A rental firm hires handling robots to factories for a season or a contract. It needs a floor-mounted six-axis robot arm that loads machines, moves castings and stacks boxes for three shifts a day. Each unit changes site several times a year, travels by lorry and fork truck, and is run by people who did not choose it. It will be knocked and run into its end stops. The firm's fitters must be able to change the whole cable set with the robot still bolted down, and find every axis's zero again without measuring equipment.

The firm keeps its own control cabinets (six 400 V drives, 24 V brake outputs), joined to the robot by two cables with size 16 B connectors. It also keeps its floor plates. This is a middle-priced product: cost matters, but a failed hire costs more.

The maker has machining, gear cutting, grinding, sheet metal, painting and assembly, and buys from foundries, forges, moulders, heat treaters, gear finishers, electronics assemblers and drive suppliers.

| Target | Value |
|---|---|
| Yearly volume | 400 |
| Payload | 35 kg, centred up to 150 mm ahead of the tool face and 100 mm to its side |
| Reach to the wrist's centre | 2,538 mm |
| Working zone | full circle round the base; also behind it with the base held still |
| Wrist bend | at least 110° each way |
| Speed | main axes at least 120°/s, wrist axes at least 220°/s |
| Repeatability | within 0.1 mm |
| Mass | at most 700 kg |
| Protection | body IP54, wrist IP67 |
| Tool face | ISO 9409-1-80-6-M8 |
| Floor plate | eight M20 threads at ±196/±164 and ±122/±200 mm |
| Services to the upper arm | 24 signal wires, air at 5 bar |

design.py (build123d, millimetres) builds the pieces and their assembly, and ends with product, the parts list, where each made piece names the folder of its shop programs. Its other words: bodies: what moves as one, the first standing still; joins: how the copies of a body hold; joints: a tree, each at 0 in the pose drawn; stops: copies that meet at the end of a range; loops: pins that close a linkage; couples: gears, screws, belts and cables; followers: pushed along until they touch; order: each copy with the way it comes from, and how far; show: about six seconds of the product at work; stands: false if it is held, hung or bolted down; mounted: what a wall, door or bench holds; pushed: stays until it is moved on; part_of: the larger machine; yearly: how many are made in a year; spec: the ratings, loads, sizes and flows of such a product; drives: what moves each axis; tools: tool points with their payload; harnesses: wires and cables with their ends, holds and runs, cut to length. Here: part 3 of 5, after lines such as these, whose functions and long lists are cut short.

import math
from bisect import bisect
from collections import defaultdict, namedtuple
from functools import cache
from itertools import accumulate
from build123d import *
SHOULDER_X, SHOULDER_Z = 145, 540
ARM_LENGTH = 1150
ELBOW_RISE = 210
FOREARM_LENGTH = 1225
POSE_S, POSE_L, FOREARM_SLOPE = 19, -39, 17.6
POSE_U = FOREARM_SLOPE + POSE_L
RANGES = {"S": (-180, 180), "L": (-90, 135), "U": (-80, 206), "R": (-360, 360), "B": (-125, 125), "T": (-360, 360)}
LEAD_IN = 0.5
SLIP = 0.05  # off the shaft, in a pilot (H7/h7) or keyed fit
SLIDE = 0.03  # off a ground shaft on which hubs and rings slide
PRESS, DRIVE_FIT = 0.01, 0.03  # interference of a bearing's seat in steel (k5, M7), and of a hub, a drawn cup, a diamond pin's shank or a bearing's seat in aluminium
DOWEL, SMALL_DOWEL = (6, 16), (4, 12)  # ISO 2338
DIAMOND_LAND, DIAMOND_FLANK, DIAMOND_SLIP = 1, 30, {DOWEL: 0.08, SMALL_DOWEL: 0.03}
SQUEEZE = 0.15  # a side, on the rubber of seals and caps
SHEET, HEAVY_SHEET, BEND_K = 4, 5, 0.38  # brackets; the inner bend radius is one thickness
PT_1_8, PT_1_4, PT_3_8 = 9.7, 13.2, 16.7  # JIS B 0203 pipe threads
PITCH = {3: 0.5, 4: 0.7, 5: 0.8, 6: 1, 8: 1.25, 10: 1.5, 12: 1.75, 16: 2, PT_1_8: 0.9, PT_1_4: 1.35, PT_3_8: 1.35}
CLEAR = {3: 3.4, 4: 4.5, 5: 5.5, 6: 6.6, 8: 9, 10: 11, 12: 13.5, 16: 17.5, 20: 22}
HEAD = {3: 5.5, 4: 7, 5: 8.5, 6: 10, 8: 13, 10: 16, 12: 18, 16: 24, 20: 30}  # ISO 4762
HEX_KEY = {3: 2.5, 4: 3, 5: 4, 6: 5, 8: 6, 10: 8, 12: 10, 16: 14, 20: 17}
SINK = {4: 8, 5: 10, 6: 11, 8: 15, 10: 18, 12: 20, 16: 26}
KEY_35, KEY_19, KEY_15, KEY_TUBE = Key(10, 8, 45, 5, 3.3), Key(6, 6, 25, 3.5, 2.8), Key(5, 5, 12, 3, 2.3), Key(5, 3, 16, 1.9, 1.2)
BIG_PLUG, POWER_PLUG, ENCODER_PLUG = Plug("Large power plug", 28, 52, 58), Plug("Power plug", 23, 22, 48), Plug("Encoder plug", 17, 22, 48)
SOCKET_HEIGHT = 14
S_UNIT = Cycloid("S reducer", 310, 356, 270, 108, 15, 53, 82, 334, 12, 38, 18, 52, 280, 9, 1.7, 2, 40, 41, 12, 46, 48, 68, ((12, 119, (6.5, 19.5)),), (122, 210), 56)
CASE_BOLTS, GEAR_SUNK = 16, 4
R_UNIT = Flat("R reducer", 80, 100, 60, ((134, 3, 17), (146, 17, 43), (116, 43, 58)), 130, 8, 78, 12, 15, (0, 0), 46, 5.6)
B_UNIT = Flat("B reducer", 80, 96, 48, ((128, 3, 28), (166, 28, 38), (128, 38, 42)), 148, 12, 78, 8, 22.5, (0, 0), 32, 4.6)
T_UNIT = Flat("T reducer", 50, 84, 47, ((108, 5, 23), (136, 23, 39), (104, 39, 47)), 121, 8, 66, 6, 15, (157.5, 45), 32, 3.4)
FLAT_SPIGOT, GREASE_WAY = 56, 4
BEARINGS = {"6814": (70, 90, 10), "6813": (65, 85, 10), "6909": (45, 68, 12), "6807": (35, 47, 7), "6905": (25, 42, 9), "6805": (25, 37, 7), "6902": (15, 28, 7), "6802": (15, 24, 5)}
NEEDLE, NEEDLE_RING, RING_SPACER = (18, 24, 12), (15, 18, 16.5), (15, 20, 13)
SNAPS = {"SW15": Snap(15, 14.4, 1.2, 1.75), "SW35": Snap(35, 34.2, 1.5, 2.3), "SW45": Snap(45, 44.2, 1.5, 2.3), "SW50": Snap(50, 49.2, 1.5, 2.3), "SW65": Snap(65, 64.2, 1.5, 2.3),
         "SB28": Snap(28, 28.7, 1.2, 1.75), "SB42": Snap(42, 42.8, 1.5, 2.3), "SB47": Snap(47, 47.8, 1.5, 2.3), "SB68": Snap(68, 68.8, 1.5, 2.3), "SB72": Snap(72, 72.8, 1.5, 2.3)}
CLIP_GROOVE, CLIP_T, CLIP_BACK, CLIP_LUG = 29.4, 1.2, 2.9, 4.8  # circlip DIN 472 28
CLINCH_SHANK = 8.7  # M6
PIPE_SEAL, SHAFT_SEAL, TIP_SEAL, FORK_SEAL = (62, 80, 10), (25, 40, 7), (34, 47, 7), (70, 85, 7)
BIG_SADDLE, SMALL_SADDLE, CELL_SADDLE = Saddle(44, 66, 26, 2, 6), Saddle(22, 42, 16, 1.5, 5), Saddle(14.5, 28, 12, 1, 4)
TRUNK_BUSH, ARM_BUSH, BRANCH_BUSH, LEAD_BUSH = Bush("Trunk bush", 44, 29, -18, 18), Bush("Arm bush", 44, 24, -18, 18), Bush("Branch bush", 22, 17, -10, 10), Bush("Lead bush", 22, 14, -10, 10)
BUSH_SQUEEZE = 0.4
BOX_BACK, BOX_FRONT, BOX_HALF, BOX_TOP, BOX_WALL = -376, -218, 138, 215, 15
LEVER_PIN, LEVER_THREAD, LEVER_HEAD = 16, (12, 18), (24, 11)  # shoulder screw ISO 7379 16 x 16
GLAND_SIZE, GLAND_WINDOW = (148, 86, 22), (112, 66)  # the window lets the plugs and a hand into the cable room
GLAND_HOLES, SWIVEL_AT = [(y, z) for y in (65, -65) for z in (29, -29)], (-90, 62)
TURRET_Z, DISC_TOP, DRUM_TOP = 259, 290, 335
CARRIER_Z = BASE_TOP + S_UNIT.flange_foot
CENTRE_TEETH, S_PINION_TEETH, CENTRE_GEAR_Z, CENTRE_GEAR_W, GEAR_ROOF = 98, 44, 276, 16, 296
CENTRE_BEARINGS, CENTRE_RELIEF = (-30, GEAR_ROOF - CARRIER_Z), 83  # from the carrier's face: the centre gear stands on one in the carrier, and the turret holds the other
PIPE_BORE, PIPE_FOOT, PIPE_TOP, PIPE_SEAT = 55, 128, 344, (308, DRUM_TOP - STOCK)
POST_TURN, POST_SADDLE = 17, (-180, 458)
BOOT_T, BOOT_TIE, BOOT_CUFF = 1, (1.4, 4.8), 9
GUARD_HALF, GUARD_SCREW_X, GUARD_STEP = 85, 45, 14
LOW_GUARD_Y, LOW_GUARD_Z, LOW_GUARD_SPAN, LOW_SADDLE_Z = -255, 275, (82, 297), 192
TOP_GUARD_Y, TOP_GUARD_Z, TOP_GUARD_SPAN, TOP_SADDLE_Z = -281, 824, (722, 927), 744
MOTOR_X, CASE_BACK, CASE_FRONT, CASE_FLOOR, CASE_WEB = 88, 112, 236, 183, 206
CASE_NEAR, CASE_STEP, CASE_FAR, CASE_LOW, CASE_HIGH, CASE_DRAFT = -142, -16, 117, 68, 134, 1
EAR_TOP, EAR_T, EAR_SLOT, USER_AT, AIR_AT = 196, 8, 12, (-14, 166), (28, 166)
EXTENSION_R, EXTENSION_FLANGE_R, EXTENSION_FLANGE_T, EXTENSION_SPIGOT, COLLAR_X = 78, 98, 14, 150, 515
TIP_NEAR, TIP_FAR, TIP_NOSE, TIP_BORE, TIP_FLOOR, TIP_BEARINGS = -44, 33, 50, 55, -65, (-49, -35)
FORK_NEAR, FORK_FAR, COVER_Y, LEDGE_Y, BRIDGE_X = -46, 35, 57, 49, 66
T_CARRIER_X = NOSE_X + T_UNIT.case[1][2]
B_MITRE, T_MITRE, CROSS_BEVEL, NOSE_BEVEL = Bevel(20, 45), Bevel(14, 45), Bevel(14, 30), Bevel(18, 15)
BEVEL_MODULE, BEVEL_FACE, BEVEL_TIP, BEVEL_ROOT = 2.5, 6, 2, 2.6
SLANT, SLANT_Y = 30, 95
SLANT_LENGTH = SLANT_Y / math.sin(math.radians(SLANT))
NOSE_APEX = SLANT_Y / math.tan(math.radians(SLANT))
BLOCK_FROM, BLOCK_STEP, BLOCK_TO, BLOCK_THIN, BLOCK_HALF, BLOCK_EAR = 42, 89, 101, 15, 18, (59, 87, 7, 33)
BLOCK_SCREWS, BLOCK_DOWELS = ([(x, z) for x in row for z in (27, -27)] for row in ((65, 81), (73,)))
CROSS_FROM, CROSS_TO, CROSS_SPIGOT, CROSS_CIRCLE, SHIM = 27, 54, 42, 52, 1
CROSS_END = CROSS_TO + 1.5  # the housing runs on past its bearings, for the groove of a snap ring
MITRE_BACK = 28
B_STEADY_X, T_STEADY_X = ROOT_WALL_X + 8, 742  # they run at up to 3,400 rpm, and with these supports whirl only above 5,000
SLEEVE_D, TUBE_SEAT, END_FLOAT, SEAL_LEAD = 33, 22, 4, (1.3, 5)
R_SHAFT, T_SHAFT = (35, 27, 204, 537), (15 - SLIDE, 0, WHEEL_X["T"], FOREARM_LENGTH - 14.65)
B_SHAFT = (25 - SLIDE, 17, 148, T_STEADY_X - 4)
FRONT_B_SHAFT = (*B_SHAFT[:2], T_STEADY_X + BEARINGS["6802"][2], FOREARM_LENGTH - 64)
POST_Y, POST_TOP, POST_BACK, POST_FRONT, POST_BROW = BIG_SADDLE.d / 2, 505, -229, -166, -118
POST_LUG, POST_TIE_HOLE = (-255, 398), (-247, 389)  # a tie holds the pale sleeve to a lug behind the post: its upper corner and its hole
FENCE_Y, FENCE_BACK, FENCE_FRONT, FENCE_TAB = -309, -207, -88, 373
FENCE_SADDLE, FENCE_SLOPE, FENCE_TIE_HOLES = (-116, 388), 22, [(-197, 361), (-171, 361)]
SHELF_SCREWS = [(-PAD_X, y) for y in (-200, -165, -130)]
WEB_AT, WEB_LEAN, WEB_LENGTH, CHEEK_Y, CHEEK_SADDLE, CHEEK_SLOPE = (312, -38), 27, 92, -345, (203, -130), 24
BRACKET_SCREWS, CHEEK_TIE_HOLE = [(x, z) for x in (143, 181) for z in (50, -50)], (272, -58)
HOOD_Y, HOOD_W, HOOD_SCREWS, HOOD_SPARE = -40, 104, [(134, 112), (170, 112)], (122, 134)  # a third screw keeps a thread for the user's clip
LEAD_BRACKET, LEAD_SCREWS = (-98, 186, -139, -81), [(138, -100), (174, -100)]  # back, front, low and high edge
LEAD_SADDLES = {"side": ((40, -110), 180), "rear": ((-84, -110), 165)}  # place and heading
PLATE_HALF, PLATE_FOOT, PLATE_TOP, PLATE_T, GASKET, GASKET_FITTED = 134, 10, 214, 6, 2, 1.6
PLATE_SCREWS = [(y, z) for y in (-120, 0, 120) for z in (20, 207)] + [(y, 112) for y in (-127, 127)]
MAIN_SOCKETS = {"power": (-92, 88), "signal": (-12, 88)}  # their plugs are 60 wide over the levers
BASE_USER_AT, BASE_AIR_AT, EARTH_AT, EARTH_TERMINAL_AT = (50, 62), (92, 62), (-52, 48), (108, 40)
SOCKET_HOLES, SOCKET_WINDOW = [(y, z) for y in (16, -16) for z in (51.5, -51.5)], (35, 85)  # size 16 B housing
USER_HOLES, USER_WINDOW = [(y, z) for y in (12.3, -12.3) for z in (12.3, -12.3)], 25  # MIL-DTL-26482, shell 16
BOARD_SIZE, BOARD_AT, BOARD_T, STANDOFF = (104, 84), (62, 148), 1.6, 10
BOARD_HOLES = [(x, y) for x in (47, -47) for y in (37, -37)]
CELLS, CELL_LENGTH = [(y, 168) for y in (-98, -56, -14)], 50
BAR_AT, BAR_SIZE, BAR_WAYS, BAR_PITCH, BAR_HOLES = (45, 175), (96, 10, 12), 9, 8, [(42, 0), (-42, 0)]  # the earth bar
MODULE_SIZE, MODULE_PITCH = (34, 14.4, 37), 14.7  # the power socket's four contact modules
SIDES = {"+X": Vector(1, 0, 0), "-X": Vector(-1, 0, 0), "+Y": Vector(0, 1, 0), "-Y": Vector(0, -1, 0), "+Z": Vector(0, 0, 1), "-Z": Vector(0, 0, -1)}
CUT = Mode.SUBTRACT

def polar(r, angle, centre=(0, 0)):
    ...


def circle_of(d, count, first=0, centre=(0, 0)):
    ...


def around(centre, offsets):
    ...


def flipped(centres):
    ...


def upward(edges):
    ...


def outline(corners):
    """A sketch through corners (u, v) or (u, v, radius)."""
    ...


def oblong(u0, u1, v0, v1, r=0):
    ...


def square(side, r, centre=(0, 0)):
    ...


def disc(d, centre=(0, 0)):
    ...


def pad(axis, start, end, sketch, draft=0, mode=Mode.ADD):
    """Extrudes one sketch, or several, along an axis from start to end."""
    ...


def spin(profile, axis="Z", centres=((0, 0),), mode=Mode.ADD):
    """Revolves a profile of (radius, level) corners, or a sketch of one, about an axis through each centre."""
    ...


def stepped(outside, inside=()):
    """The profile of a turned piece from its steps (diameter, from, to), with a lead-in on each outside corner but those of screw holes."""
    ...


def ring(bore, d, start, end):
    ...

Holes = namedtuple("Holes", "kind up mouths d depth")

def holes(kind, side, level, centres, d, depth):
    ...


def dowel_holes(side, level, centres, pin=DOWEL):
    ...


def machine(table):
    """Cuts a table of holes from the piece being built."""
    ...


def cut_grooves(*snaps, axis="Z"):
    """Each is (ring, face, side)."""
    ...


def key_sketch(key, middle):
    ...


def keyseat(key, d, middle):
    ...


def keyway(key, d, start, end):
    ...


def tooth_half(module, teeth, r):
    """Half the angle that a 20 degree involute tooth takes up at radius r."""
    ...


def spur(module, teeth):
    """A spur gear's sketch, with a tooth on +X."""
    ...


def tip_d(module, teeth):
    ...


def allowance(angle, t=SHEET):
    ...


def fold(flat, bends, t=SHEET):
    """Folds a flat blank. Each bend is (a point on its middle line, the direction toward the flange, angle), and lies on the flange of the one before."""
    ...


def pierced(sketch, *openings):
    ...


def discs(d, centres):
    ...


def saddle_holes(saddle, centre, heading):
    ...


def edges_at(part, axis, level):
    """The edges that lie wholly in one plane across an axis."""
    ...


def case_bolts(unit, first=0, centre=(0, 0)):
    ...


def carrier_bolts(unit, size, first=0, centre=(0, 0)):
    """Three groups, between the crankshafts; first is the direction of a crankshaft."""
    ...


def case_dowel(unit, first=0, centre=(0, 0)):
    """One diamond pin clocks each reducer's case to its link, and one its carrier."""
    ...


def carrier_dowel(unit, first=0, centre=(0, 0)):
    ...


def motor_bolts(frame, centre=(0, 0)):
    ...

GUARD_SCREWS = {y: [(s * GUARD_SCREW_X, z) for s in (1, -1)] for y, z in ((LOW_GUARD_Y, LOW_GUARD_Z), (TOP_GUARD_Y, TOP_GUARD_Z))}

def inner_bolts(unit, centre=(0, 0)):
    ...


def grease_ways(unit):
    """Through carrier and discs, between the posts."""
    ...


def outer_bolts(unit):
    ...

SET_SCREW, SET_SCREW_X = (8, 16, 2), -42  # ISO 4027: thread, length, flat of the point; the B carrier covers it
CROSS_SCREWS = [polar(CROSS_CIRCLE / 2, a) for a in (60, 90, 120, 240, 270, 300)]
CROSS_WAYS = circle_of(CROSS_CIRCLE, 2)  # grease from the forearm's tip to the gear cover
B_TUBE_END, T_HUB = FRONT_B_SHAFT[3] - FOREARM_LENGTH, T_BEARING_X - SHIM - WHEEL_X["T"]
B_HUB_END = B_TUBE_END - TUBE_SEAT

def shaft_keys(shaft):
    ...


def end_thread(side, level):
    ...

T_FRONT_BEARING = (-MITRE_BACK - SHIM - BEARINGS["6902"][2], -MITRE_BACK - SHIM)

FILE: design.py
# The B sleeve: z = 0 is the shoulder behind its bearing.
SLEEVE_BACK, SLEEVE_FRONT = B_SHAFT[3] - T_STEADY_X, FRONT_B_SHAFT[2] - T_STEADY_X
SLEEVE_ENDS = (SLEEVE_BACK - TUBE_SEAT, SLEEVE_FRONT + TUBE_SEAT)
SLEEVE_PROFILE = stepped([(SLEEVE_D, *SLEEVE_ENDS)], [(B_SHAFT[0] - DRIVE_FIT, SLEEVE_ENDS[0], SLEEVE_BACK), (21, SLEEVE_BACK, 0), (BEARINGS["6802"][1] - PRESS, 0, SLEEVE_FRONT),
                                                      (B_SHAFT[0] - DRIVE_FIT, SLEEVE_FRONT, SLEEVE_ENDS[1])])
SLEEVE_KEYWAYS = [(KEY_TUBE, 25, SLEEVE_ENDS[0], SLEEVE_BACK - 1), (KEY_TUBE, 25, SLEEVE_FRONT + 1, SLEEVE_ENDS[1])]


def make_b_sleeve():
    with BuildPart() as sleeve:
        spin(SLEEVE_PROFILE)
        for keyed in SLEEVE_KEYWAYS:
            keyway(*keyed)
    return sleeve.part


# Bevel gears: the origin is the cone's apex, and the gear lies below it.
def cone_length(b):
    return BEVEL_MODULE * b.teeth / 2 / math.sin(math.radians(b.cone))


def heel(b, height):
    """(radius, z) on the back cone, that far above the pitch cone."""
    return polar(height, b.cone, polar(cone_length(b), b.cone - 90))


def toe(b, height):
    return tuple(v * (1 - BEVEL_FACE / cone_length(b)) for v in heel(b, height))


def flank_point(b, height, side):
    """A point at the heel of the gap that is centred on +X."""
    spread = math.cos(math.radians(b.cone))
    teeth = b.teeth / spread
    half_gap = 180 / b.teeth - tooth_half(BEVEL_MODULE, teeth, BEVEL_MODULE * teeth / 2 + height) / spread
    r, z = heel(b, height)
    return Vector(*polar(r, side * half_gap), z)


def flank_heights(b):
    """The root, the base circle, the middle of the involute and the tip."""
    base = -BEVEL_MODULE * b.teeth / 2 / math.cos(math.radians(b.cone)) * (1 - math.cos(math.radians(20)))
    return -BEVEL_ROOT, base, (base + BEVEL_TIP) / 2, BEVEL_TIP


def bevel_profile(b, behind, inside=(), hub=None):
    """behind: the steps under the teeth, the last without its end. hub: (diameter, to) above them."""
    back, top = heel(b, -BEVEL_ROOT - 0.6), toe(b, BEVEL_TIP)
    start, end = behind[0][1], hub[1] if hub else top[1]
    shank = stepped([*behind[:-1], (*behind[-1], back[1])])[:-4] + [(behind[-1][0] / 2, back[1])]
    nose = [(hub[0] / 2, top[1]), (hub[0] / 2, end - LEAD_IN), (hub[0] / 2 - LEAD_IN, end)] if hub else []
    levels = [start, *(z for d, z in inside[:-1]), end]
    bore = stepped([(99, start, end)], [(d, a, z) for (d, _), a, z in zip(inside, levels, levels[1:])])[4:]
    return shank + [back, heel(b, BEVEL_TIP), top] + nose + bore


def cut_bevel_teeth(b, first):
    """first: the turn of the first gap from the key on +X, in pitches."""
    def gap(k):
        left, right = ([flank_point(b, h, side) * k for h in flank_heights(b)] for side in (1, -1))
        lift = Vector(math.cos(math.radians(b.cone)), 0, math.sin(math.radians(b.cone)))
        lines = [(right[1], right[0]), (right[0], left[0]), (left[0], left[1]), (left[3], left[3] + lift), (left[3] + lift, right[3] + lift), (right[3] + lift, right[3])]
        return Wire([*(Edge.make_line(*ends) for ends in lines), Edge.make_three_point_arc(*left[1:]), Edge.make_three_point_arc(*right[1:])])
    if b.cone > 20:
        r, z = toe(b, -BEVEL_ROOT)
        pad("Z", z, 0, disc(2 * r - 0.6), mode=CUT)
    tool = Solid.make_loft([gap((toe(b, BEVEL_TIP)[1] + 1) / heel(b, -BEVEL_ROOT)[1]), gap(1 + 1 / cone_length(b))], ruled=True)
    add([Rot(0, 0, (k + first) * 360 / b.teeth) * tool for k in range(b.teeth)], mode=CUT)


# keyed: (key, bore, from, to) in a bore; seated: where the key lies in a shank, whose end is tapped.
BevelPiece = namedtuple("BevelPiece", "bevel first profile keyed seated snaps", defaults=[()])
CROSS_BACK = CROSS_TO + SHIM - SLANT_Y
CROSS_FACE = toe(CROSS_BEVEL, -BEVEL_ROOT)[1]
NOSE_BACK, NOSE_HUB = heel(NOSE_BEVEL, -BEVEL_ROOT - 0.6)[1], -70
B_INPUT_END = TIP_NEAR - B_UNIT.length + 4
# The slant shaft's end screw clamps its bevel, a shim, three rings and its ball bearing against its shoulder.
SLANT_RINGS = [SHIM - CROSS_BACK + k * NEEDLE_RING[2] for k in range(3)]
SLANT_BEARING = SLANT_RINGS[-1] + NEEDLE_RING[2]
SLANT_SHOULDER = SLANT_BEARING + BEARINGS["6902"][2]
B_LAND_END = TIP_BEARINGS[0] - 4
B_DRIVE = BevelPiece(B_MITRE, 0.5, bevel_profile(B_MITRE, [(TIP_SEAL[0], B_HUB_END, B_LAND_END), (35 + PRESS, B_LAND_END, TIP_BEARINGS[1]), (39, TIP_BEARINGS[1])],
                                                 [(B_SHAFT[0] - DRIVE_FIT, B_TUBE_END), (23, T_FRONT_BEARING[0]), (28 - PRESS, 0)]),
                     (KEY_TUBE, 25, B_HUB_END, B_TUBE_END - 1), None, (("SW35", TIP_BEARINGS[0], -1), ("SB28", T_FRONT_BEARING[1], 1)))
B_DRIVE.profile[:2] = [(TIP_SEAL[0] / 2 - SEAL_LEAD[0], B_HUB_END), (TIP_SEAL[0] / 2, B_HUB_END + SEAL_LEAD[1])]  # leads the seal's lip onto its land
B_DRIVEN = BevelPiece(B_MITRE, 0, bevel_profile(B_MITRE, [(15, B_INPUT_END + 1, TIP_NEAR + SHIM), (24, TIP_NEAR + SHIM)]), None, TIP_NEAR - 12)
T_DRIVE = BevelPiece(T_MITRE, 0.5, bevel_profile(T_MITRE, [(24, -MITRE_BACK)], [(15, 0)]), (KEY_15, 15, -MITRE_BACK, toe(T_MITRE, -BEVEL_ROOT)[1]), None)
CROSS_SHAFT = BevelPiece(T_MITRE, 0, bevel_profile(T_MITRE, [(15 - SLIDE, 0.5 - SLANT_Y - CROSS_FACE, -CROSS_FROM), (19, -CROSS_FROM)]), None, -CROSS_TO - SHIM - 6.5)
CROSS_GEAR = BevelPiece(CROSS_BEVEL, 0.5, bevel_profile(CROSS_BEVEL, [(24, CROSS_BACK)], [(15, 0)]), (KEY_15, 15, CROSS_BACK, CROSS_FACE), None)
SLANT_GEAR = CROSS_GEAR._replace(first=0)

SLANT_SHAFT = BevelPiece(NOSE_BEVEL, 0.5, bevel_profile(NOSE_BEVEL, [(15 - SLIDE, 0.5 - CROSS_FACE - SLANT_LENGTH, SLANT_SHOULDER - SLANT_LENGTH), (18, SLANT_SHOULDER - SLANT_LENGTH)]),
                         None, -CROSS_BACK - SLANT_LENGTH - 6.5)
T_DRIVEN = BevelPiece(NOSE_BEVEL, 0, bevel_profile(NOSE_BEVEL, [(26, NOSE_BACK - 7)], [(19, NOSE_BACK), (15, 0)], (24, NOSE_HUB)), (KEY_15, 15, NOSE_BACK, NOSE_HUB), None)


def bevel_gear(piece):
    with BuildPart() as gear:
        spin(piece.profile)
        cut_grooves(*piece.snaps)
        cut_bevel_teeth(piece.bevel, piece.first)
        if piece.keyed:
            keyway(*piece.keyed)
        else:
            keyseat(KEY_15, 15, piece.seated)
            machine({"end screw": end_thread("-Z", piece.profile[0][1])})
    return gear.part


def make_b_drive_bevel():
    return bevel_gear(B_DRIVE)


def make_b_driven_bevel():
    return bevel_gear(B_DRIVEN)


def make_t_drive_bevel():
    return bevel_gear(T_DRIVE)


def make_cross_shaft():
    return bevel_gear(CROSS_SHAFT)


def make_cross_bevel():
    return bevel_gear(CROSS_GEAR)


def make_slant_bevel():
    return bevel_gear(SLANT_GEAR)


def make_slant_shaft():
    return bevel_gear(SLANT_SHAFT)


def make_t_driven_bevel():
    return bevel_gear(T_DRIVEN)


FORK_BEARING_Y = FORK_FAR + FORK_SEAL[2]
FORK_SNAP = ("SW65", FORK_BEARING_Y + BEARINGS["6813"][2], 1)
CROSS_PROFILE = stepped([(CROSS_SPIGOT - SLIP, CROSS_FROM, TIP_FAR), (FORK_SEAL[0], TIP_FAR, FORK_BEARING_Y), (BEARINGS["6813"][0] + PRESS, FORK_BEARING_Y, CROSS_END)],
                        [(28 - PRESS, CROSS_FROM, CROSS_FROM + 7), (25, CROSS_FROM + 7, CROSS_TO - 7), (28 - PRESS, CROSS_TO - 7, CROSS_END)])
CROSS_HOLES = {
    "heads": holes("sink", "+Z", CROSS_END, CROSS_SCREWS, SINK[4], CROSS_END - CROSS_TO + 5),
    "screws": holes("drill", "+Z", CROSS_TO - 5, CROSS_SCREWS, CLEAR[4], CROSS_TO - TIP_FAR - 4),
    "grease ways": holes("drill", "+Z", CROSS_END, CROSS_WAYS, 5, CROSS_END - TIP_FAR + 1),
}


def make_cross_housing():
    """Carries the cross shaft inside, and the wrist's support bearing outside, between a shoulder and a snap ring."""
    with BuildPart() as housing:
        spin(CROSS_PROFILE)
        cut_grooves(FORK_SNAP)
        machine(CROSS_HOLES)
    return housing.part


def slanted(along, across=0):
    return polar(across, 90 - SLANT, polar(along, -SLANT, (0, SLANT_Y)))


SLANT_WAY = Vector(polar(1, -SLANT))
BLOCK_HOLES = {
    "ball bearing": Holes("seat", SLANT_WAY, [Vector(slanted(BLOCK_TO))], BEARINGS["6902"][1] - PRESS, BLOCK_TO - SLANT_BEARING),
    "circlip groove": Holes("groove", SLANT_WAY, [Vector(slanted(SLANT_SHOULDER + CLIP_T + 0.1))], CLIP_GROOVE, CLIP_T + 0.1),
    "shaft way": Holes("drill", SLANT_WAY, [Vector(slanted(BLOCK_TO))], NEEDLE[1] + 0.5, BLOCK_TO - BLOCK_FROM - NEEDLE[2]),
    "needle bearing": Holes("seat", -SLANT_WAY, [Vector(slanted(BLOCK_FROM))], NEEDLE[1] - DRIVE_FIT, NEEDLE[2]),
    "heads": holes("sink", "+Y", LEDGE_Y + BLOCK_EAR[2], BLOCK_SCREWS, SINK[4], 4.5),  # they stay under the gear cover's joint face
    "screws": holes("drill", "-Y", LEDGE_Y, BLOCK_SCREWS, CLEAR[4], BLOCK_EAR[2] + 1),
    "dowels": holes("ream", "-Y", LEDGE_Y, BLOCK_DOWELS, SMALL_DOWEL[0], BLOCK_EAR[2] + 1),
}


def block_sketch():
    side = [(BLOCK_FROM, BLOCK_THIN), (BLOCK_STEP - 9, BLOCK_THIN, 10), (BLOCK_STEP, BLOCK_HALF), (BLOCK_TO, BLOCK_HALF)]
    return outline([(*slanted(c[0], s * c[1]), *c[2:]) for s in (1, -1) for c in side[::s]])


def block_ear_sketch():
    return oblong(*BLOCK_EAR[:2], LEDGE_Y, LEDGE_Y + BLOCK_EAR[2])


def make_slant_block():
    with BuildPart() as block:
        pad("Z", -BLOCK_HALF, BLOCK_HALF, block_sketch())
        pad("Z", -BLOCK_EAR[3], BLOCK_EAR[3], block_ear_sketch())
        machine(BLOCK_HOLES)
    return block.part


# ================================================================ Sheet pieces
# flat: the blank; threads: drilled or tapped after cutting, in the piece's coordinates.
Blank = namedtuple("Blank", "flat bends threads t")


def lip(t=SHEET):
    """What a square bend adds to each leg's inside length in the flat."""
    return allowance(90, t) / 2 - t


def sheet_piece(blank):
    with BuildPart() as piece:
        fold(blank.flat, blank.bends, blank.t)
        machine(blank.threads)
    return piece.part


def plate_threads(centres, d):
    return holes("tap", "+Z", PLATE_T, centres, d, PLATE_T + 2 * PITCH[d])


JOGGLE_SLOPE = (GUARD_STEP - 3 * SHEET * (1 - math.sqrt(0.5))) * math.sqrt(2)
JOGGLE = JOGGLE_SLOPE + allowance(45)
JOGGLE_LOSS = JOGGLE + allowance(45) - (3 * SHEET + JOGGLE_SLOPE) * math.sqrt(0.5)


def low_guard_blank():
    first = LOW_GUARD_Z - 16
    nuts = discs(CLINCH_SHANK, saddle_holes(BIG_SADDLE, (0, LOW_SADDLE_Z - JOGGLE_LOSS), 90))
    flat = pierced(oblong(-GUARD_HALF, GUARD_HALF, LOW_GUARD_SPAN[0] - JOGGLE_LOSS, LOW_GUARD_SPAN[1], 8), *nuts, *discs(CLEAR[8], GUARD_SCREWS[LOW_GUARD_Y]))
    return Blank(flat, [((0, first), -90, 45), ((0, first - JOGGLE), -90, -45)], {}, SHEET)


def top_guard_blank():
    middle = TOP_GUARD_Z - JOGGLE_LOSS
    nuts = discs(CLINCH_SHANK, saddle_holes(BIG_SADDLE, (0, TOP_SADDLE_Z - 2 * JOGGLE_LOSS), 90))
    flat = pierced(oblong(-GUARD_HALF, GUARD_HALF, TOP_GUARD_SPAN[0] - 2 * JOGGLE_LOSS, TOP_GUARD_SPAN[1], 8), *nuts, *discs(CLEAR[8], [(x, middle) for x, z in GUARD_SCREWS[TOP_GUARD_Y]]))
    bends = [((0, middle + v), -90, angle) for v, angle in ((16 + JOGGLE, -45), (16, 45), (-16, 45), (-16 - JOGGLE, -45))]
    return Blank(flat, bends, {}, SHEET)


def turret_bracket_blank():
    """A shelf on the turret, with a post behind the arm and a fence in front of it. The post's brow reaches over the boot's neck."""
    floor = DRUM_TOP + SHEET
    first = floor - lip()

    def shelf(x, y, *radius):
        return (*polar(y, 90 - POST_TURN, polar(x, -POST_TURN, (0, first - lip() - POST_Y))), *radius)

    def fence(x, z, *radius):
        return shelf(x, FENCE_Y - 2 * lip() - z + floor, *radius)

    post = [(POST_FRONT, first - 20, 10), (POST_FRONT, 478, 6), (POST_BROW - 16, POST_TOP - 14, 10), (POST_BROW, POST_TOP - 14, 4), (POST_BROW, POST_TOP, 4), (POST_BACK, POST_TOP, 4),
            (POST_BACK, 446), (POST_BACK - 14, 436, 4), (POST_BACK - 14, POST_LUG[1], 3), (*POST_LUG, 4), (POST_LUG[0], 380, 4), (POST_BACK, 380, 3), (POST_BACK, first - 40, 20)]
    front = [(FENCE_BACK, FENCE_TAB, 5), (-166, FENCE_TAB, 5), (-156, 408, 8), (-122, 436, 8), (FENCE_FRONT, 372, 6)]
    edge = [*post, shelf(FENCE_BACK, -190, 20), *(fence(*c) for c in front), shelf(FENCE_FRONT, -105, 15)]
    nuts = discs(CLINCH_SHANK, saddle_holes(BIG_SADDLE, POST_SADDLE, 0) + [fence(*p) for p in saddle_holes(BIG_SADDLE, FENCE_SADDLE, FENCE_SLOPE)])
    ties = discs(CLEAR[5], [POST_TIE_HOLE, *(fence(*p) for p in FENCE_TIE_HOLES)])
    bends = [((0, first), -90, 90), (shelf(0, FENCE_Y - lip()), -90 - POST_TURN, 90)]
    return Blank(pierced(outline(edge), *nuts, *ties, *discs(CLEAR[8], [shelf(*p) for p in SHELF_SCREWS])), bends, {}, SHEET)


def off_web(x, z, *radius):
    """A point of the elbow, measured square to the bracket's web and along it."""
    return (*polar(z - WEB_AT[1], 90 + WEB_LEAN, polar(x - WEB_AT[0], WEB_LEAN)), *radius)


def elbow_bracket_blank():
    """Reaches round the lower arm's hub: a foot on the gear case, a web, and a cheek that holds the harness."""
    first = lip(HEAVY_SHEET)
    second = 3 * first + CASE_NEAR - HEAVY_SHEET - CHEEK_Y
    foot = [off_web(*c) for c in ((250, -2, 10), (212, 14, 15), (194, 64, 8), (122, 64, 8), (122, -64, 8), (205, -64, 15), (232, -122, 10))]
    cheek = [off_web(*c) for c in ((252, -136), (223, -191, 4), (168, -164, 6), (160, -108, 6), (238, -58, 15), (281, -24, 6))]
    edge = [(-12, 0), *foot, (-12, -WEB_LENGTH), (second + 7, -WEB_LENGTH), *((second + first - c[0], *c[1:]) for c in cheek), (second + 12, 0)]
    nuts = discs(CLINCH_SHANK, [(second + first - u, v) for u, v in (off_web(*p) for p in saddle_holes(BIG_SADDLE, CHEEK_SADDLE, CHEEK_SLOPE))])
    return Blank(pierced(outline(edge), *nuts, *discs(CLEAR[6], [off_web(*p) for p in (*BRACKET_SCREWS, CHEEK_TIE_HOLE)])), [((first, 0), 0, 90), ((second, 0), 0, 90)], {}, HEAVY_SHEET)


def hood_blank():
    back, brow, eave = CASE_BACK + 2, 240, EAR_TOP - SHEET + lip()
    edge = [(back, 100, 4), (184, 100, 6), (190, 140, 8), (226, 142, 20), (272, 108, 6), (294, 142, 6), (brow - 6, eave - 9), (brow - 6, eave + 9),
            (brow + 72, eave + 9, 5), (brow + 72, eave + HOOD_W, 8), (back, eave + HOOD_W, 8)]
    return Blank(pierced(outline(edge), *discs(CLEAR[6], HOOD_SCREWS)), [((0, eave), 90, -90), ((brow, eave), 0, -40)],
                 {"spare": holes("tap", "+Z", SHEET, [HOOD_SPARE], 5, SHEET + 2)}, SHEET)


def lead_bracket_blank():
    """Carries the wrist motors' wires along the T motor, to where their leads part. It is drawn from the far side."""
    back, front, low, high = LEAD_BRACKET
    flat = pierced(outline([(back, -high, 8), (front, -high, 8), (front, -low - 22, 8), (100, -low - 22, 30), (60, -low, 30), (back, -low, 8)]), *discs(CLEAR[6], flipped(LEAD_SCREWS)))
    threads = holes("tap", "+Z", HEAVY_SHEET, flipped([p for saddle in LEAD_SADDLES.values() for p in saddle_holes(SMALL_SADDLE, *saddle)]), 5, HEAVY_SHEET + 2)
    return Blank(flat, [], {"saddles": threads}, HEAVY_SHEET)


PLATE_EDGE, GASKET_WINDOW = (-PLATE_HALF, PLATE_HALF, PLATE_FOOT, PLATE_TOP, 8), (-119, 119, 30, BOX_TOP - BOX_WALL, 14)


def connector_plate_blank():
    """Its sockets are."""
    w, h = SOCKET_WINDOW
    windows = [oblong(u - w / 2, u + w / 2, v - h / 2, v + h / 2, 2) for u, v in MAIN_SOCKETS.values()]
    threads = {"sockets": plate_threads([p for c in MAIN_SOCKETS.values() for p in around(c, SOCKET_HOLES)], 4),
               "cell saddles": plate_threads([p for c in CELLS for p in saddle_holes(CELL_SADDLE, c, 90)], 4),
               "user socket and board": plate_threads(around(BASE_USER_AT, USER_HOLES) + around(BOARD_AT, BOARD_HOLES), 3),
               "earth": plate_threads([EARTH_AT], 5),
               "earth terminal": plate_threads([EARTH_TERMINAL_AT], 6),
               "screws": holes("drill", "+Z", PLATE_T, PLATE_SCREWS, CLEAR[6], PLATE_T + 1)}
    return Blank(pierced(oblong(*PLATE_EDGE), *windows, disc(USER_WINDOW, BASE_USER_AT), disc(17, BASE_AIR_AT)), [], threads, PLATE_T)


def gasket_blank():
    return Blank(pierced(oblong(*PLATE_EDGE), oblong(*GASKET_WINDOW), *discs(CLEAR[6], PLATE_SCREWS)), [], {}, GASKET)


def make_low_guard():
    return sheet_piece(low_guard_blank())


def make_top_guard():
    return sheet_piece(top_guard_blank())


def make_turret_bracket():
    return sheet_piece(turret_bracket_blank())


def make_elbow_bracket():
    return sheet_piece(elbow_bracket_blank())


def make_lead_bracket():
    return sheet_piece(lead_bracket_blank())


def make_cable_hood():
    return sheet_piece(hood_blank())


def make_connector_plate():
    return sheet_piece(connector_plate_blank())


def make_plate_gasket():
    return sheet_piece(gasket_blank())


def make_encoder_board():
    """Feeds the encoders and takes their back-up cells."""
    w, h = BOARD_SIZE
    with BuildPart() as board:
        pad("Z", 0, BOARD_T, pierced(oblong(-w / 2, w / 2, -h / 2, h / 2), *discs(3.2, BOARD_HOLES)))
    return board.part


# ================================================================ Bought servo motors: z = 0 is the flange face, the sockets look along +X
def motor_sockets(m):
    return {m.frame.plug: (m.frame.square / 2, 26, 25 - m.body), ENCODER_PLUG: (m.frame.cap / 2 + 2, 0, 20 - m.length)}


def winding_span(m):
    return 56 - m.body, -m.frame.plate - 8


@cache
def servo_frame(m):
    f = m.frame
    corner = (f.square / 2 - 3) / math.cos(math.pi / 8)
    with BuildPart() as frame:
        pad("Z", 0, -f.plate, pierced(square(f.square, 16), *discs(CLEAR[f.bolt], motor_bolts(f))))
        pad("Z", -f.plate, -m.body, outline([(*p, 22) for p in circle_of(2 * corner, 8, 22.5)]))
        chamfer(edges_at(frame, "Z", -m.body), 5)
        spin(ring(f.square - 7, f.square + 20, 48 - m.body, 50 - m.body), mode=CUT)
        spin(stepped([(f.pilot - SLIP, -1, 5)]))
        spin([(0, -m.length), (f.cap / 2 - 2, -m.length, 8), (f.cap / 2, -m.body), (0, -m.body)])
        for (_, d, _, _), (x, y, z) in motor_sockets(m).items():
            pad("X", x - 24, x, square(d + 9, 4, (y, z)))
            spin(stepped([(d, x - 1, x + SOCKET_HEIGHT)], [(d - 5, x - 1, x + SOCKET_HEIGHT)]), "X", [(y, z)])
        for d, start, end in ((f.square - 22, 6 - m.body, -f.plate), (f.cap - 12, 4 - m.length, -m.body), (f.shaft + 6.2, -m.body, 5)):
            pad("Z", start, end, disc(d), mode=CUT)
        pad("Y", f.square / 2, f.square / 2 - 8, disc(4, (0, -f.plate / 2)), mode=CUT)  # the frame's earth thread
    return frame.part


@cache
def servo_stator(m):
    (start, end), d, bore = winding_span(m), m.frame.square - 22, 0.55 * m.frame.square
    with BuildPart() as stator:
        spin(stepped([(d - 8, start - 7, start), (d, start, end), (d - 8, end, end + 7)], [(bore, start - 7, end + 7)]))
    return stator.part


def motor_key_at(f):
    return f.tip - 3 - f.key.length / 2


@cache
def servo_rotor(m):
    f, (start, end) = m.frame, winding_span(m)
    with BuildPart() as rotor:
        spin(stepped([(10, 14 - m.length, -m.body), (f.shaft + 6, -m.body, 34 - m.body), (f.square - 44, 34 - m.body, 39 - m.body), (f.shaft + 6, 39 - m.body, start),
                      (0.55 * f.square - 1.4, start, end), (f.shaft + 6, end, f.shoulder), (f.shaft, f.shoulder, f.tip)]))
        keyseat(f.key, f.shaft, motor_key_at(f))
        pad("Z", f.tip, f.tip - 22, disc(f.end_screw), mode=CUT)
    return rotor.part


@cache
def servo_brake(m):
    f = m.frame
    with BuildPart() as brake:
        spin(ring(f.shaft + 8, f.square - 22, 6 - m.body, 45 - m.body))
        pad("Z", 33.8 - m.body, 39.2 - m.body, disc(f.square - 42), mode=CUT)
    return brake.part


@cache
def servo_encoder(m):
    with BuildPart() as encoder:
        spin(stepped([(58, 10 - m.length, -m.body)]))
        pad("Z", 13 - m.length, -m.body, disc(10.2), mode=CUT)
        pad("Z", -m.body - 1, -m.body, disc(m.frame.shaft + 8), mode=CUT)
    return encoder.part


@cache
def angled_plug(kind):
    _, d, rise, reach = kind
    with BuildPart() as plug:
        spin([(0, 0), (d / 2 + 3, 0), (d / 2 + 3, rise / 2), (d / 2, rise / 2 + 1), (d / 2, rise + d / 2, 6), (0, rise + d / 2)])
        spin(stepped([(d - 2, 0, reach - 22), (d + 2, reach - 22, reach - 8), (d - 6, reach - 8, reach)]), "X", [(0, rise)])
        pad("Z", 0, 10, disc(d), mode=CUT)
    return plug.part


# ================================================================ Bought cycloidal reducers
def cycloid(pins, circle, pin, throw):
    """The lobed edge of a disc whose centre stands throw along +X from that of its ring of pins."""
    edges = []
    for lobe in range(pins - 1):
        points = []
        for k in range(13):
            t = 360 * (lobe + k / 12) / (pins - 1)
            centre = Vector(polar(-throw, pins * t, polar(circle / 2, t)))
            outward = Vector(polar(-throw * pins, pins * t, polar(circle / 2, t))).normalized()
            points.append(centre - outward * (pin / 2 + 0.1))
        edges.append(Edge.make_spline(points))
    return upward(edges)


def crank_centres(u):
    return circle_of(u.module * (u.sun + u.planet), 3)


def post_centres(u):
    return circle_of(0.64 * u.pin_circle, 3, 60)


def disc_levels(u):
    """Where each of the two discs starts."""
    return -u.plate - 1 - u.disc, -u.plate - 2 - 2 * u.disc


def main_bearing_sizes(u):
    """Bore, outside, width, and where each of the pair starts."""
    return u.carrier - 10, u.pin_circle + 11, 10, (-u.plate, disc_levels(u)[1] - 11)


def o_ring_level(u):
    return -u.flange_foot - 8


@cache
def reducer_case(u):
    bore, outside, width, levels = main_bearing_sizes(u)
    with BuildPart() as case:
        spin(stepped([(u.body - SLIP, -u.length, -u.flange_foot), (u.flange, -u.flange_foot, -u.flange_top), (u.body, -u.flange_top, -u.case_top)],
                     [(outside, -u.length, levels[1] + width), (u.pin_circle, levels[1] + width, levels[0]), (outside, levels[0], -u.case_top)]))
        pad("Z", levels[1] + width + 1, levels[0] - 1, discs(u.pin, circle_of(u.pin_circle, u.pins)))
        pad("Z", -u.flange_foot, -u.flange_top, discs(CLEAR[u.bolt] - 0.5, case_bolts(u)), mode=CUT)
        machine({"dowel": dowel_holes("-Z", -u.flange_foot, case_dowel(u))})
        spin(ring(u.body - 3.2, u.body + 1, o_ring_level(u) - 1.35, o_ring_level(u) + 1.35), mode=CUT)
    return case.part


@cache
def reducer_carrier(u):
    bore, outside, width, levels = main_bearing_sizes(u)
    with BuildPart() as carrier:
        spin(stepped([(bore, -u.plate, width - u.plate), (u.carrier - SLIP, width - u.plate, 0)], [(u.bore, -u.plate, 0)]))
        spin(ring(u.bore, bore, -u.length, levels[1] + width))
        pad("Z", levels[1] + width, -u.plate, discs(u.post, post_centres(u)))
        pad("Z", 0, -u.length, discs(u.eccentric / 2 + 0.1, crank_centres(u)), mode=CUT)
        pad("Z", 0, -GEAR_SUNK - u.gear_w - 4, discs(tip_d(u.module, u.planet) + 4, crank_centres(u)), mode=CUT)
        pad("Z", 0, -GEAR_SUNK - u.gear_w - 4, disc(max(tip_d(u.module, u.sun), u.bore) + 10), mode=CUT)
        for size in {d for d, r, angles in u.bolts}:
            pad("Z", 0, 12 - u.plate, discs(size, carrier_bolts(u, size)), mode=CUT)
        machine({"dowel": dowel_holes("+Z", 0, carrier_dowel(u))})
        if u is S_UNIT:
            pad("Z", 0, CENTRE_BEARINGS[0], disc(BEARINGS["6814"][1]), mode=CUT)
            pad("Z", 0, CENTRE_BEARINGS[0] - 2, disc(CENTRE_RELIEF), mode=CUT)
    return carrier.part


@cache
def reducer_crank(u):
    with BuildPart() as crank:
        pad("Z", 2 - u.length, -GEAR_SUNK, disc(u.eccentric / 2))
        pad("Z", -GEAR_SUNK - u.gear_w, -GEAR_SUNK, spur(u.module, u.planet))
        for level, side in zip(disc_levels(u), (1, -1)):
            pad("Z", level - 0.4, level + u.disc + 0.4, disc(u.eccentric, (side * u.throw, 0)))
    return crank.part


@cache
def reducer_disc(u, side):
    openings = [disc(u.bore + 2 * u.throw), *discs(u.eccentric + 0.15, crank_centres(u)), *discs(u.post + 2 * u.throw + 2, post_centres(u))]
    with BuildPart() as plate:
        pad("Z", 0, u.disc, pierced(cycloid(u.pins, u.pin_circle, u.pin, side * u.throw), *openings))
    return plate.part


@cache
def main_bearing(u):
    bore, outside, width, _ = main_bearing_sizes(u)
    with BuildPart() as bearing:
        spin(ring(bore + 0.1, (bore + outside) / 2 - 5, 0.1, width - 0.1))
        spin(ring((bore + outside) / 2 + 5, outside, 0, width))
        spin(outline(circle_of(8, 8, 22.5, ((bore + outside) / 4, width / 2))))
    return bearing.part


def reducer_seal(u):
    return oil_seal(u.carrier, main_bearing_sizes(u)[1], 7, 0)


@cache
def centre_gear():
    """Comes with the hollow S reducer; z = 0 is the carrier's face."""
    low, high = -GEAR_SUNK - S_UNIT.gear_w - 2, CENTRE_GEAR_Z - CARRIER_Z
    (foot, top), (journal, _, width) = CENTRE_BEARINGS, BEARINGS["6814"]
    with BuildPart() as gear:
        pad("Z", low, 0, spur(S_UNIT.module, S_UNIT.sun))
        pad("Z", high, high + CENTRE_GEAR_W, spur(S_UNIT.module, CENTRE_TEETH))
        spin(stepped([(journal, foot, foot + width), (74, foot + width, top), (journal + PRESS, top, top + width)]))
        pad("Z", foot, top + width, disc(64), mode=CUT)
    return gear.part


FLAT_DISC, FLAT_THROW, FLAT_PIN, FLAT_POST = 7, 0.45, 2.2, 11


def flat_pins(u):
    """Their number, and their circle. T's output is its carrier, the others' their case."""
    return u.ratio + (u is T_UNIT), u.carrier + 8


def flat_levels(u):
    middle = u.length // 2 + 3
    return middle - FLAT_DISC - 0.25, middle + 0.25


def flat_waist(u):
    return flat_levels(u)[0] - 0.5, flat_levels(u)[1] + FLAT_DISC + 0.5


@cache
def flat_case(u):
    (pins, circle), (low, high), (_, start, end) = flat_pins(u), flat_waist(u), u.case[1]
    with BuildPart() as case:
        spin(stepped([(d - SLIP, a, b) for d, a, b in u.case], [(u.carrier + 0.1, u.case[0][1], low), (circle, low, high), (u.carrier + 0.1, high, u.case[2][2])]))
        pad("Z", low, high, discs(FLAT_PIN, circle_of(circle, pins)))
        pad("Z", start, end, discs(6 if u is R_UNIT else CLEAR[6], outer_bolts(u)), mode=CUT)
        machine({"dowel": dowel_holes(*(("-Z", start) if u is B_UNIT else ("+Z", end)), case_dowel(u))})
    return case.part


@cache
def flat_carrier(u):
    low, high = flat_waist(u)
    spigot = [] if u is T_UNIT else [(FLAT_SPIGOT - SLIP, -4, 0)]
    with BuildPart() as carrier:
        spin(stepped(spigot + [(u.carrier - SLIP, 0, low)]))
        spin(stepped([(u.carrier - SLIP, high, u.length)]))
        pad("Z", low, high, discs(FLAT_POST, inner_bolts(u)))
        pad("Z", -4, u.length, [disc(u.shaft + 0.1), *discs(GREASE_WAY, grease_ways(u))], mode=CUT)
        machine({"dowel": dowel_holes("-Z", 0, carrier_dowel(u))})
        if u is T_UNIT:
            pad("Z", 0, 14, discs(6, inner_bolts(u)), mode=CUT)
        else:
            pad("Z", 0, u.length, discs(CLEAR[6], inner_bolts(u)), mode=CUT)
        if u is B_UNIT:
            pad("Z", u.length - 7, u.length, discs(SINK[6], inner_bolts(u)), mode=CUT)
        if u is R_UNIT:
            machine({"quill pilot": holes("seat", "+Z", u.length, [(0, 0)], u.shaft + 4, 4)})
    return carrier.part


@cache
def flat_disc(u, side):
    openings = [disc(u.shaft + 6.1), *discs(FLAT_POST + 2 * FLAT_THROW + 0.15, inner_bolts(u)), *discs(GREASE_WAY, grease_ways(u))]
    with BuildPart() as plate:
        pad("Z", 0, FLAT_DISC, pierced(cycloid(*flat_pins(u), FLAT_PIN, side * FLAT_THROW), *openings))
    return plate.part


T_STUB_SHOULDER, T_STUB_END = T_CARRIER_X - NOSE_APEX - NOSE_HUB - SHIM, T_CARRIER_X - NOSE_APEX - NOSE_BACK - 0.5
T_STUB_KEY = T_STUB_SHOULDER + SHIM + 7


@cache
def flat_input(u):
    with BuildPart() as shaft:
        if u is T_UNIT:
            spin(stepped([(u.shaft, 4, u.length), (22, u.length, T_STUB_SHOULDER), (15, T_STUB_SHOULDER, T_STUB_END)]))
        else:
            spin(stepped([(u.shaft, 0, u.length - 4)]))
        for level, side in zip(flat_levels(u), (1, -1)):
            pad("Z", level, level + FLAT_DISC, disc(u.shaft + 6, (side * FLAT_THROW, 0)))
        if u is T_UNIT:
            keyseat(KEY_15, 15, T_STUB_KEY)
            pad("Z", T_STUB_END, T_STUB_END - 12, disc(5), mode=CUT)
        else:
            key, bore, depth = (KEY_TUBE, R_SHAFT[0], R_SHAFT[3] + END_FLOAT - COLLAR_X) if u is R_UNIT else (KEY_15, 15, u.length)
            pad("Z", 0, depth, disc(bore), mode=CUT)
            pad("Z", 0, u.length, disc(bore - 7), mode=CUT)
            keyway(key, bore, 0, depth)
    return shaft.part


# ================================================================ Standard parts
def hexagon(across):
    return outline(circle_of(across / math.cos(math.pi / 6), 6))


@cache
def cap_screw(d, length):
    with BuildPart() as screw:
        spin([(0, -length), (0.4 * d, -length), (d / 2, 0.1 * d - length), (d / 2, 0), (HEAD[d] / 2, 0), (HEAD[d] / 2, 0.9 * d), (HEAD[d] / 2 - 0.1 * d, d), (0, d)])
        pad("Z", d, 0.45 * d, hexagon(HEX_KEY[d]), mode=CUT)
    return screw.part


@cache
def shoulder_screw():
    """ISO 7379; z = 0 is the end of the shoulder."""
    with BuildPart() as screw:
        top = LEVER_PIN + LEVER_HEAD[1]
        spin(stepped([(LEVER_THREAD[0], -LEVER_THREAD[1], 0), (LEVER_PIN - 0.06, 0, LEVER_PIN), (LEVER_HEAD[0], LEVER_PIN, top)]))
        pad("Z", top, top - 7, hexagon(8), mode=CUT)
    return screw.part


@cache
def washer(bore, outside, t):
    with BuildPart() as piece:
        spin(ring(bore, outside, 0, t))
    return piece.part


@cache
def dowel(d, length):
    with BuildPart() as pin:
        spin(stepped([(d, 0, length)]))
    return pin.part


@cache
def diamond_pin(d, length):
    """Its lands lie along x, the only way in which it locates."""
    head = d - DIAMOND_SLIP[d, length]
    tip = (math.sqrt(head ** 2 - DIAMOND_LAND ** 2) + DIAMOND_LAND / math.tan(math.radians(DIAMOND_FLANK))) / 2
    waist = tip * math.tan(math.radians(DIAMOND_FLANK))
    with BuildPart() as pin:
        spin(stepped([(d + DRIVE_FIT, 0, length / 2), (head, length / 2, length)]))
        pad("Z", length / 2, length, [outline([(tip, 0), (0, side * waist), (-tip, 0), (0, side * d)]) for side in (1, -1)], mode=CUT)
    return pin.part


@cache
def circlip():
    eyes = [polar((CLIP_GROOVE - CLIP_LUG) / 2 - 0.1, a) for a in (22, -22)]
    with BuildPart() as clip:
        spin(ring(CLIP_GROOVE - 2 * CLIP_BACK, CLIP_GROOVE, 0, CLIP_T))
        pad("Z", 0, CLIP_T, discs(CLIP_LUG - 0.2, eyes))
        pad("Z", 0, CLIP_T, [oblong(0, CLIP_GROOVE, -2.5, 2.5), *discs(2, eyes)], mode=CUT)
    return clip.part


@cache
def snap_ring(name):
    s = SNAPS[name]
    with BuildPart() as clip:
        spin(ring(*sorted((s.groove, s.groove + math.copysign(2 * s.wall, s.seat - s.groove))), 0, s.t))
        pad("Z", 0, s.t, oblong(-2, 2, 0, s.seat), mode=CUT)
    return clip.part


def set_screw():
    """z = 0 is its point."""
    d, length, flat = SET_SCREW
    with BuildPart() as screw:
        spin([(0, 0), (flat / 2, 0), (d / 2, (d - flat) / 2), (d / 2, length - LEAD_IN), (d / 2 - LEAD_IN, length), (0, length)])
        pad("Z", length, length - 5, hexagon(4), mode=CUT)
    return screw.part


@cache
def parallel_key(key):
    with BuildPart() as piece:
        pad("X", 0, key.h, key_sketch(key, 0))
    return piece.part


def ball_track(name, play=0):
    bore, outside, width = BEARINGS[name]
    return outline(circle_of(0.28 * (outside - bore) + play, 8, 22.5, ((bore + outside) / 4, width / 2)))


@cache
def inner_ring(name):
    bore, outside, width = BEARINGS[name]
    with BuildPart() as race:
        spin(ring(bore, bore + 0.32 * (outside - bore), 0, width))
        spin(ball_track(name, 0.06), mode=CUT)
    return race.part


@cache
def outer_ring(name):
    bore, outside, width = BEARINGS[name]
    with BuildPart() as race:
        spin(ring(outside - 0.32 * (outside - bore), outside, 0, width))
        spin(ball_track(name))
    return race.part


@cache
def oil_seal(bore, outside, width, squeeze=SQUEEZE):
    r, big = bore / 2 - squeeze, outside / 2 + squeeze
    with BuildPart() as seal:
        spin([(r + 1, 0), (big, 0), (big, width), (big - 1.5, width), (big - 1.5, 1.5), (r + 2.5, 1.5), (r + 2.5, width - 0.5), (r, width - 0.5), (r, width - 2)])
    return seal.part


@cache
def o_ring(bore):
    with BuildPart() as seal:
        spin(disc(2, (bore / 2 + 1, 0)))
    return seal.part


@cache
def cup_plug(d, height):
    with BuildPart() as plug:
        spin(stepped([(d + 2 * SQUEEZE, -height, 0)], [(d - 4, -height, -2), (0, -2, 0)]))
    return plug.part


@cache
def pipe_grommet():
    """z = 0 is under its collar."""
    r = PIPE_BORE / 2
    with BuildPart() as grommet:
        spin([(r - 2, -14), (r + SQUEEZE, -14), (r + SQUEEZE, 0), (r + 3, 0), (r + 3, 3, 1), (r - 2, 3, 3.5)])
    return grommet.part

def cable_tie(row):
    """Drawn tight round one cuff of the boot."""
    r, (t, width) = row[3] + BOOT_T, BOOT_TIE
    with BuildPart() as tie:
        spin(ring(2 * r, 2 * (r + t), 0, width))
        pad("Z", -1, width + 1, oblong(-4, 4, r + 0.2, r + 6, 1))
    return tie.part


def gland_half():
    """Two close round the harness and its bush. The gasket under them is not drawn."""
    wide, high, t = GLAND_SIZE
    with BuildPart() as half:
        pad("Z", 0, t, outline([(-wide / 2, 0), (wide / 2, 0), (wide / 2, high / 2, 5), (-wide / 2, high / 2, 5)]))
        pad("Z", 0, t, [disc(TRUNK_BUSH.d), *discs(CLEAR[5], [p for p in GLAND_HOLES if p[1] > 0])], mode=CUT)
    return half.part


@cache
def cable_bush(b):
    """Its slit is closed as fitted."""
    with BuildPart() as bush:
        spin(stepped([(b.d + 2 * BUSH_SQUEEZE, b.back, b.front)], [(b.bore, b.back, b.front)]))
    return bush.part


BAR_XS = [BAR_PITCH * (k - (BAR_WAYS - 1) / 2) for k in range(BAR_WAYS)]


def earth_bar():
    length, width, height = BAR_SIZE
    with BuildPart() as bar:
        pad("Z", 0, height, pierced(oblong(-length / 2, length / 2, -width / 2, width / 2), *discs(CLEAR[5], BAR_HOLES)))
        pad("Y", -width, width, discs(5, [(x, height / 2) for x in BAR_XS]), mode=CUT)
        spin(stepped([(6.5, height, height + 3)]), centres=[(x, 0) for x in BAR_XS])
        pad("Z", height + 2, height + 3, oblong(-length, length, -0.5, 0.5), mode=CUT)
    return bar.part


@cache
def clinch_nut():
    with BuildPart() as nut:
        spin([(3, -0.9), (CLINCH_SHANK / 2, -0.9), (CLINCH_SHANK / 2, 0), (5.5, 0), (5.5, 4), (3, 4)])
    return nut.part


@cache
def pipe_plug(d):
    with BuildPart() as plug:
        spin(stepped([(d, -6, 2)]))
        pad("Z", 2, -2, hexagon(round(d / 2)), mode=CUT)
    return plug.part


@cache
def buffer(b):
    with BuildPart() as piece:
        spin([(0, -10), (b.stud / 2, -10), (b.stud / 2, 0), (b.d / 2, 0), (b.d / 2, b.high, 2), (0, b.high)])
    return piece.part


@cache
def saddle_clamp(s):
    """What it holds runs along X, on z = 0."""
    r, end = s.d / 2, s.span / 2 + s.screw + 1
    half = [(end, 0), (end, s.t), (r + s.t, s.t, 1), (r + s.t, s.d + s.t, r + s.t)]
    inside = [(r, 0, s.t + 1), (r, s.d, r)]
    mirrored = lambda corners: [(-c[0], *c[1:]) for c in corners]
    with BuildPart() as clamp:
        pad("X", -s.width / 2, s.width / 2, outline(half + mirrored(half[::-1]) + mirrored(inside) + inside[::-1]))
        pad("Z", 0, s.t, discs(CLEAR[s.screw], saddle_holes(s, (0, 0), 0)), mode=CUT)
    return clamp.part


SOCKET_BACK, USER_BACK, AIR_BACK, SWIVEL_ENDS = -17, -16, -22, (-22, 18)


@cache
def main_socket(modular):
    with BuildPart() as socket:
        pad("Z", 0, 4, pierced(oblong(-21.5, 21.5, -56.5, 56.5, 4), *discs(CLEAR[4], SOCKET_HOLES)))
        pad("Z", 4, 29, pierced(oblong(-21.5, 21.5, -46.5, 46.5, 5), oblong(-18, 18, -43, 43, 3)))
        pad("Z", SOCKET_BACK, 20, oblong(-17, 17, -42, 42, 3))
        pad("X", -27, 27, discs(7, [(22, 18), (-22, 18)]))
        if modular:
            pad("Z", SOCKET_BACK, 29, oblong(-MODULE_SIZE[0] / 2, MODULE_SIZE[0] / 2, -2 * MODULE_PITCH, 2 * MODULE_PITCH), mode=CUT)
    return socket.part


@cache
def contact_module():
    """It is crimped onto the harness at the bench, passes the cable pipe, and clips into the socket's frame. Its lugs are not drawn."""
    wide, thick, high = MODULE_SIZE
    with BuildPart() as module:
        pad("Z", SOCKET_BACK, SOCKET_BACK + high, oblong(-wide / 2, wide / 2, -thick / 2, thick / 2, 1))
    return module.part


@cache
def user_socket():
    """With its cap."""
    with BuildPart() as socket:
        pad("Z", 0, 3, pierced(square(31.3, 4), *discs(CLEAR[3], USER_HOLES)))
        spin(stepped([(USER_WINDOW - 1, USER_BACK, 1), (25.4, 1, 12), (28, 12, 24)]))
    return socket.part


@cache
def air_fitting():
    with BuildPart() as fitting:
        pad("Z", 0, 14, hexagon(21))
        spin(stepped([(14, AIR_BACK, -11), (PT_3_8, -11, 1)]))
        pad("Z", AIR_BACK, 14, disc(6), mode=CUT)
        pad("Z", 4, 14, disc(15), mode=CUT)
    return fitting.part


def air_swivel():
    """Its inner end turns on a ball bearing, which is not drawn."""
    with BuildPart() as swivel:
        pad("Z", 0, 10, hexagon(21))
        spin(stepped([(14, SWIVEL_ENDS[0], -11), (PT_3_8, -11, 1), (14, 1, SWIVEL_ENDS[1])]))
        pad("Z", *SWIVEL_ENDS, disc(6), mode=CUT)
    return swivel.part


def lock_nut():
    with BuildPart() as nut:
        pad("Z", 0, 4, pierced(hexagon(22), disc(PT_3_8)))
    return nut.part


@cache
def spacer():
    with BuildPart() as post:
        pad("Z", 0, STANDOFF, hexagon(5.5))
        pad("Z", 0, -PLATE_T, disc(3))
        pad("Z", STANDOFF, 3, disc(3), mode=CUT)
    return post.part


# ================================================================ Places, bodies and order of assembly
PLACES, BODIES, JOINS, JOINTS, COUPLES, LOOPS, ORDER = defaultdict(list), defaultdict(list), [], [], [], [], []
X, Y, Z = SIDES["+X"], SIDES["+Y"], SIDES["+Z"]
BASE = Rot(0, 0, -POSE_S)
TURRET = Location()
POST = Rot(0, 0, POST_TURN)
ARM = Pos(SHOULDER_X, 0, SHOULDER_Z) * Rot(0, POSE_L, 0)
FORE = ARM * Pos(0, 0, ARM_LENGTH) * Rot(0, -POSE_U, 0) * Pos(0, 0, ELBOW_RISE)
WRIST = FORE * Pos(FOREARM_LENGTH, 0, 0)


def aim(frame, origin, z, x=None):
    return frame * Plane(origin, x_dir=x, z_dir=z).location


def up(place, z=0, turn=0):
    return place * Pos(0, 0, z) * Rot(0, 0, turn)


def over(place):
    return place * Rot(180, 0, 0)


def way(place, direction=Z):
    return list((place * Pos(direction)).position - place.position)


def at(place, *xyz):
    return list((place * Pos(*xyz)).position)


def copy(piece, body, place):
    PLACES[piece].append(place)
    BODIES[body].append(f"{piece}-{len(PLACES[piece])}")
    return BODIES[body][-1]


def step(names, source, travel):
    ORDER.append({"put": names, "from": source, "travel": travel} if source else {"put": names})
    return names[0]


def fit(piece, body, place, source=None, travel=60, press=None):
    name = step([copy(piece, body, place)], source, travel)
    if press:
        JOINS.append([name, press, "press"])
    return name


def group(name, since, source, travel):
    """The steps from since on are done on the bench, and what they build goes in as one."""
    ORDER[since:] = [{"group": name, "steps": ORDER[since:]}]
    step(["@" + name], source, travel)


def screws(d, length, body, places):
    """Class 12.9, each set with thread locker."""
    return step([copy(f"Screw M{d}x{length}", body, p) for p in places], way(places[0]), length + 25)


def mouths(frame, h, lift=0):
    return [aim(frame, mouth + h.up * lift, h.up) for mouth in h.mouths]


def spread(place, centres, z=0):
    return [place * Pos(*c, z) for c in centres]


def grease_plug(body, frame, h):
    place = mouths(frame, h)[0]
    fit({PT_1_8: "Small plug", PT_1_4: "Medium plug", PT_3_8: "Large plug"}[h.d], body, place, way(place), 25)


def fit_diamond_pin(host, body, frame, h, pilot=(0, 0, 0)):
    """A pilot centres the joint and the pin only clocks it: its lands stand square to the line between the two."""
    piece, (_, length) = ("Diamond pin", DOWEL) if h.d == DOWEL[0] else ("Small diamond pin", SMALL_DOWEL)
    place = aim(frame, h.mouths[-1] - h.up * length / 2, h.up, h.up.cross(h.mouths[-1] - Vector(pilot)))
    fit(piece, body, place, way(place), 20, host)


def fit_dowels(host, body, frame, h):
    """Where there is no pilot, a round dowel takes its place."""
    piece, (_, length) = ("Dowel", DOWEL) if h.d == DOWEL[0] else ("Small dowel", SMALL_DOWEL)
    place = mouths(frame, h, -length / 2)[0]
    fit(piece, body, place, way(place), 20, host)
    fit_diamond_pin(host, body, frame, h, h.mouths[0])


def fit_buffers(piece, body, frame, table):
    for place in (mouths(frame, h)[0] for name, h in table.items() if name.endswith("buffer")):
        fit(piece, body, place, way(place), 20)


def fit_bracket(piece, body, place, travel, *holds):
    """With the nuts for its saddles pressed in from behind."""
    since, t = len(ORDER), HEAVY_SHEET if body == "elbow" else SHEET
    name = fit(piece, body, place)
    for hold in holds:
        for nut in map(over, spread(SADDLES[hold][2], saddle_holes(BIG_SADDLE, (0, 0), 0), -t)):
            fit("Clinch nut", body, nut, way(nut), 8, name)
    group(piece.lower(), since, NEAR, travel)


def earth_screw(body, place):
    fit("Earth washer", body, place, way(place), 20)
    return screws(5, 8, body, [up(place, 1)])


def hinge(name, on, moves, place, axis, pose=None):
    """With a pose it is one of the six axes: while it moves, the controller holds the other five."""
    limits = {} if pose is None else {"range": [round(end - pose, 1) for end in RANGES[name]], "after": {other: 0 for other in RANGES if other != name}}
    JOINTS.append({"name": name, "type": "hinge", "on": on, "moves": moves, "at": list(place.position), "axis": list(axis), **limits})


def runner(name, on, place, axis, drive, ratio, between, unit=False):
    """A shaft, gear or disc that turns all round, following another joint."""
    hinge(name, on, name, place, axis)
    COUPLES.append({"follows": name, "drive": drive, "ratio": ratio, "between": between, **({"unit": True} if unit else {})})


def fit_key(key, d, body, place):
    return fit(f"Key {key.w}x{key.h}", body, place * Pos(d / 2 - key.sunk, 0, 0), way(place, X), key.sunk + 2)


def end_screw(body, place):
    fit("End washer M5", body, place, way(place), 20)
    screws(5, 12, body, [up(place, 2)])


def ball_bearing(size, place, inner_body, shaft, outer_body, seat, source, travel=60):
    """shaft or seat is None where that ring slides."""
    rings = [copy(f"Bearing {size} inner", inner_body, place), copy(f"Bearing {size} outer", outer_body, place)]
    JOINS.extend([ring_name, host, "press"] for ring_name, host in zip(rings, (shaft, seat)) if host)
    step(rings, source, travel)


def fit_snap(snap, body, line, source, travel=30):
    name, face, side = snap
    fit(f"Snap ring {name}", body, up(line, min(face, face + side * SNAPS[name].t)), source, travel)


def b_tube(piece, shaft, keys, hub):
    since = len(ORDER)
    fit(piece, "B shaft", up(LINE, shaft[2]), press=hub)
    for middle in shaft_keys(shaft)[1][-keys:]:
        fit_key(KEY_TUBE, shaft[0], "B shaft", up(LINE, shaft[2] + middle))
    group(f"{piece} with keys", since, BEHIND, 60)


MOTORS, PLUGS = {}, {}
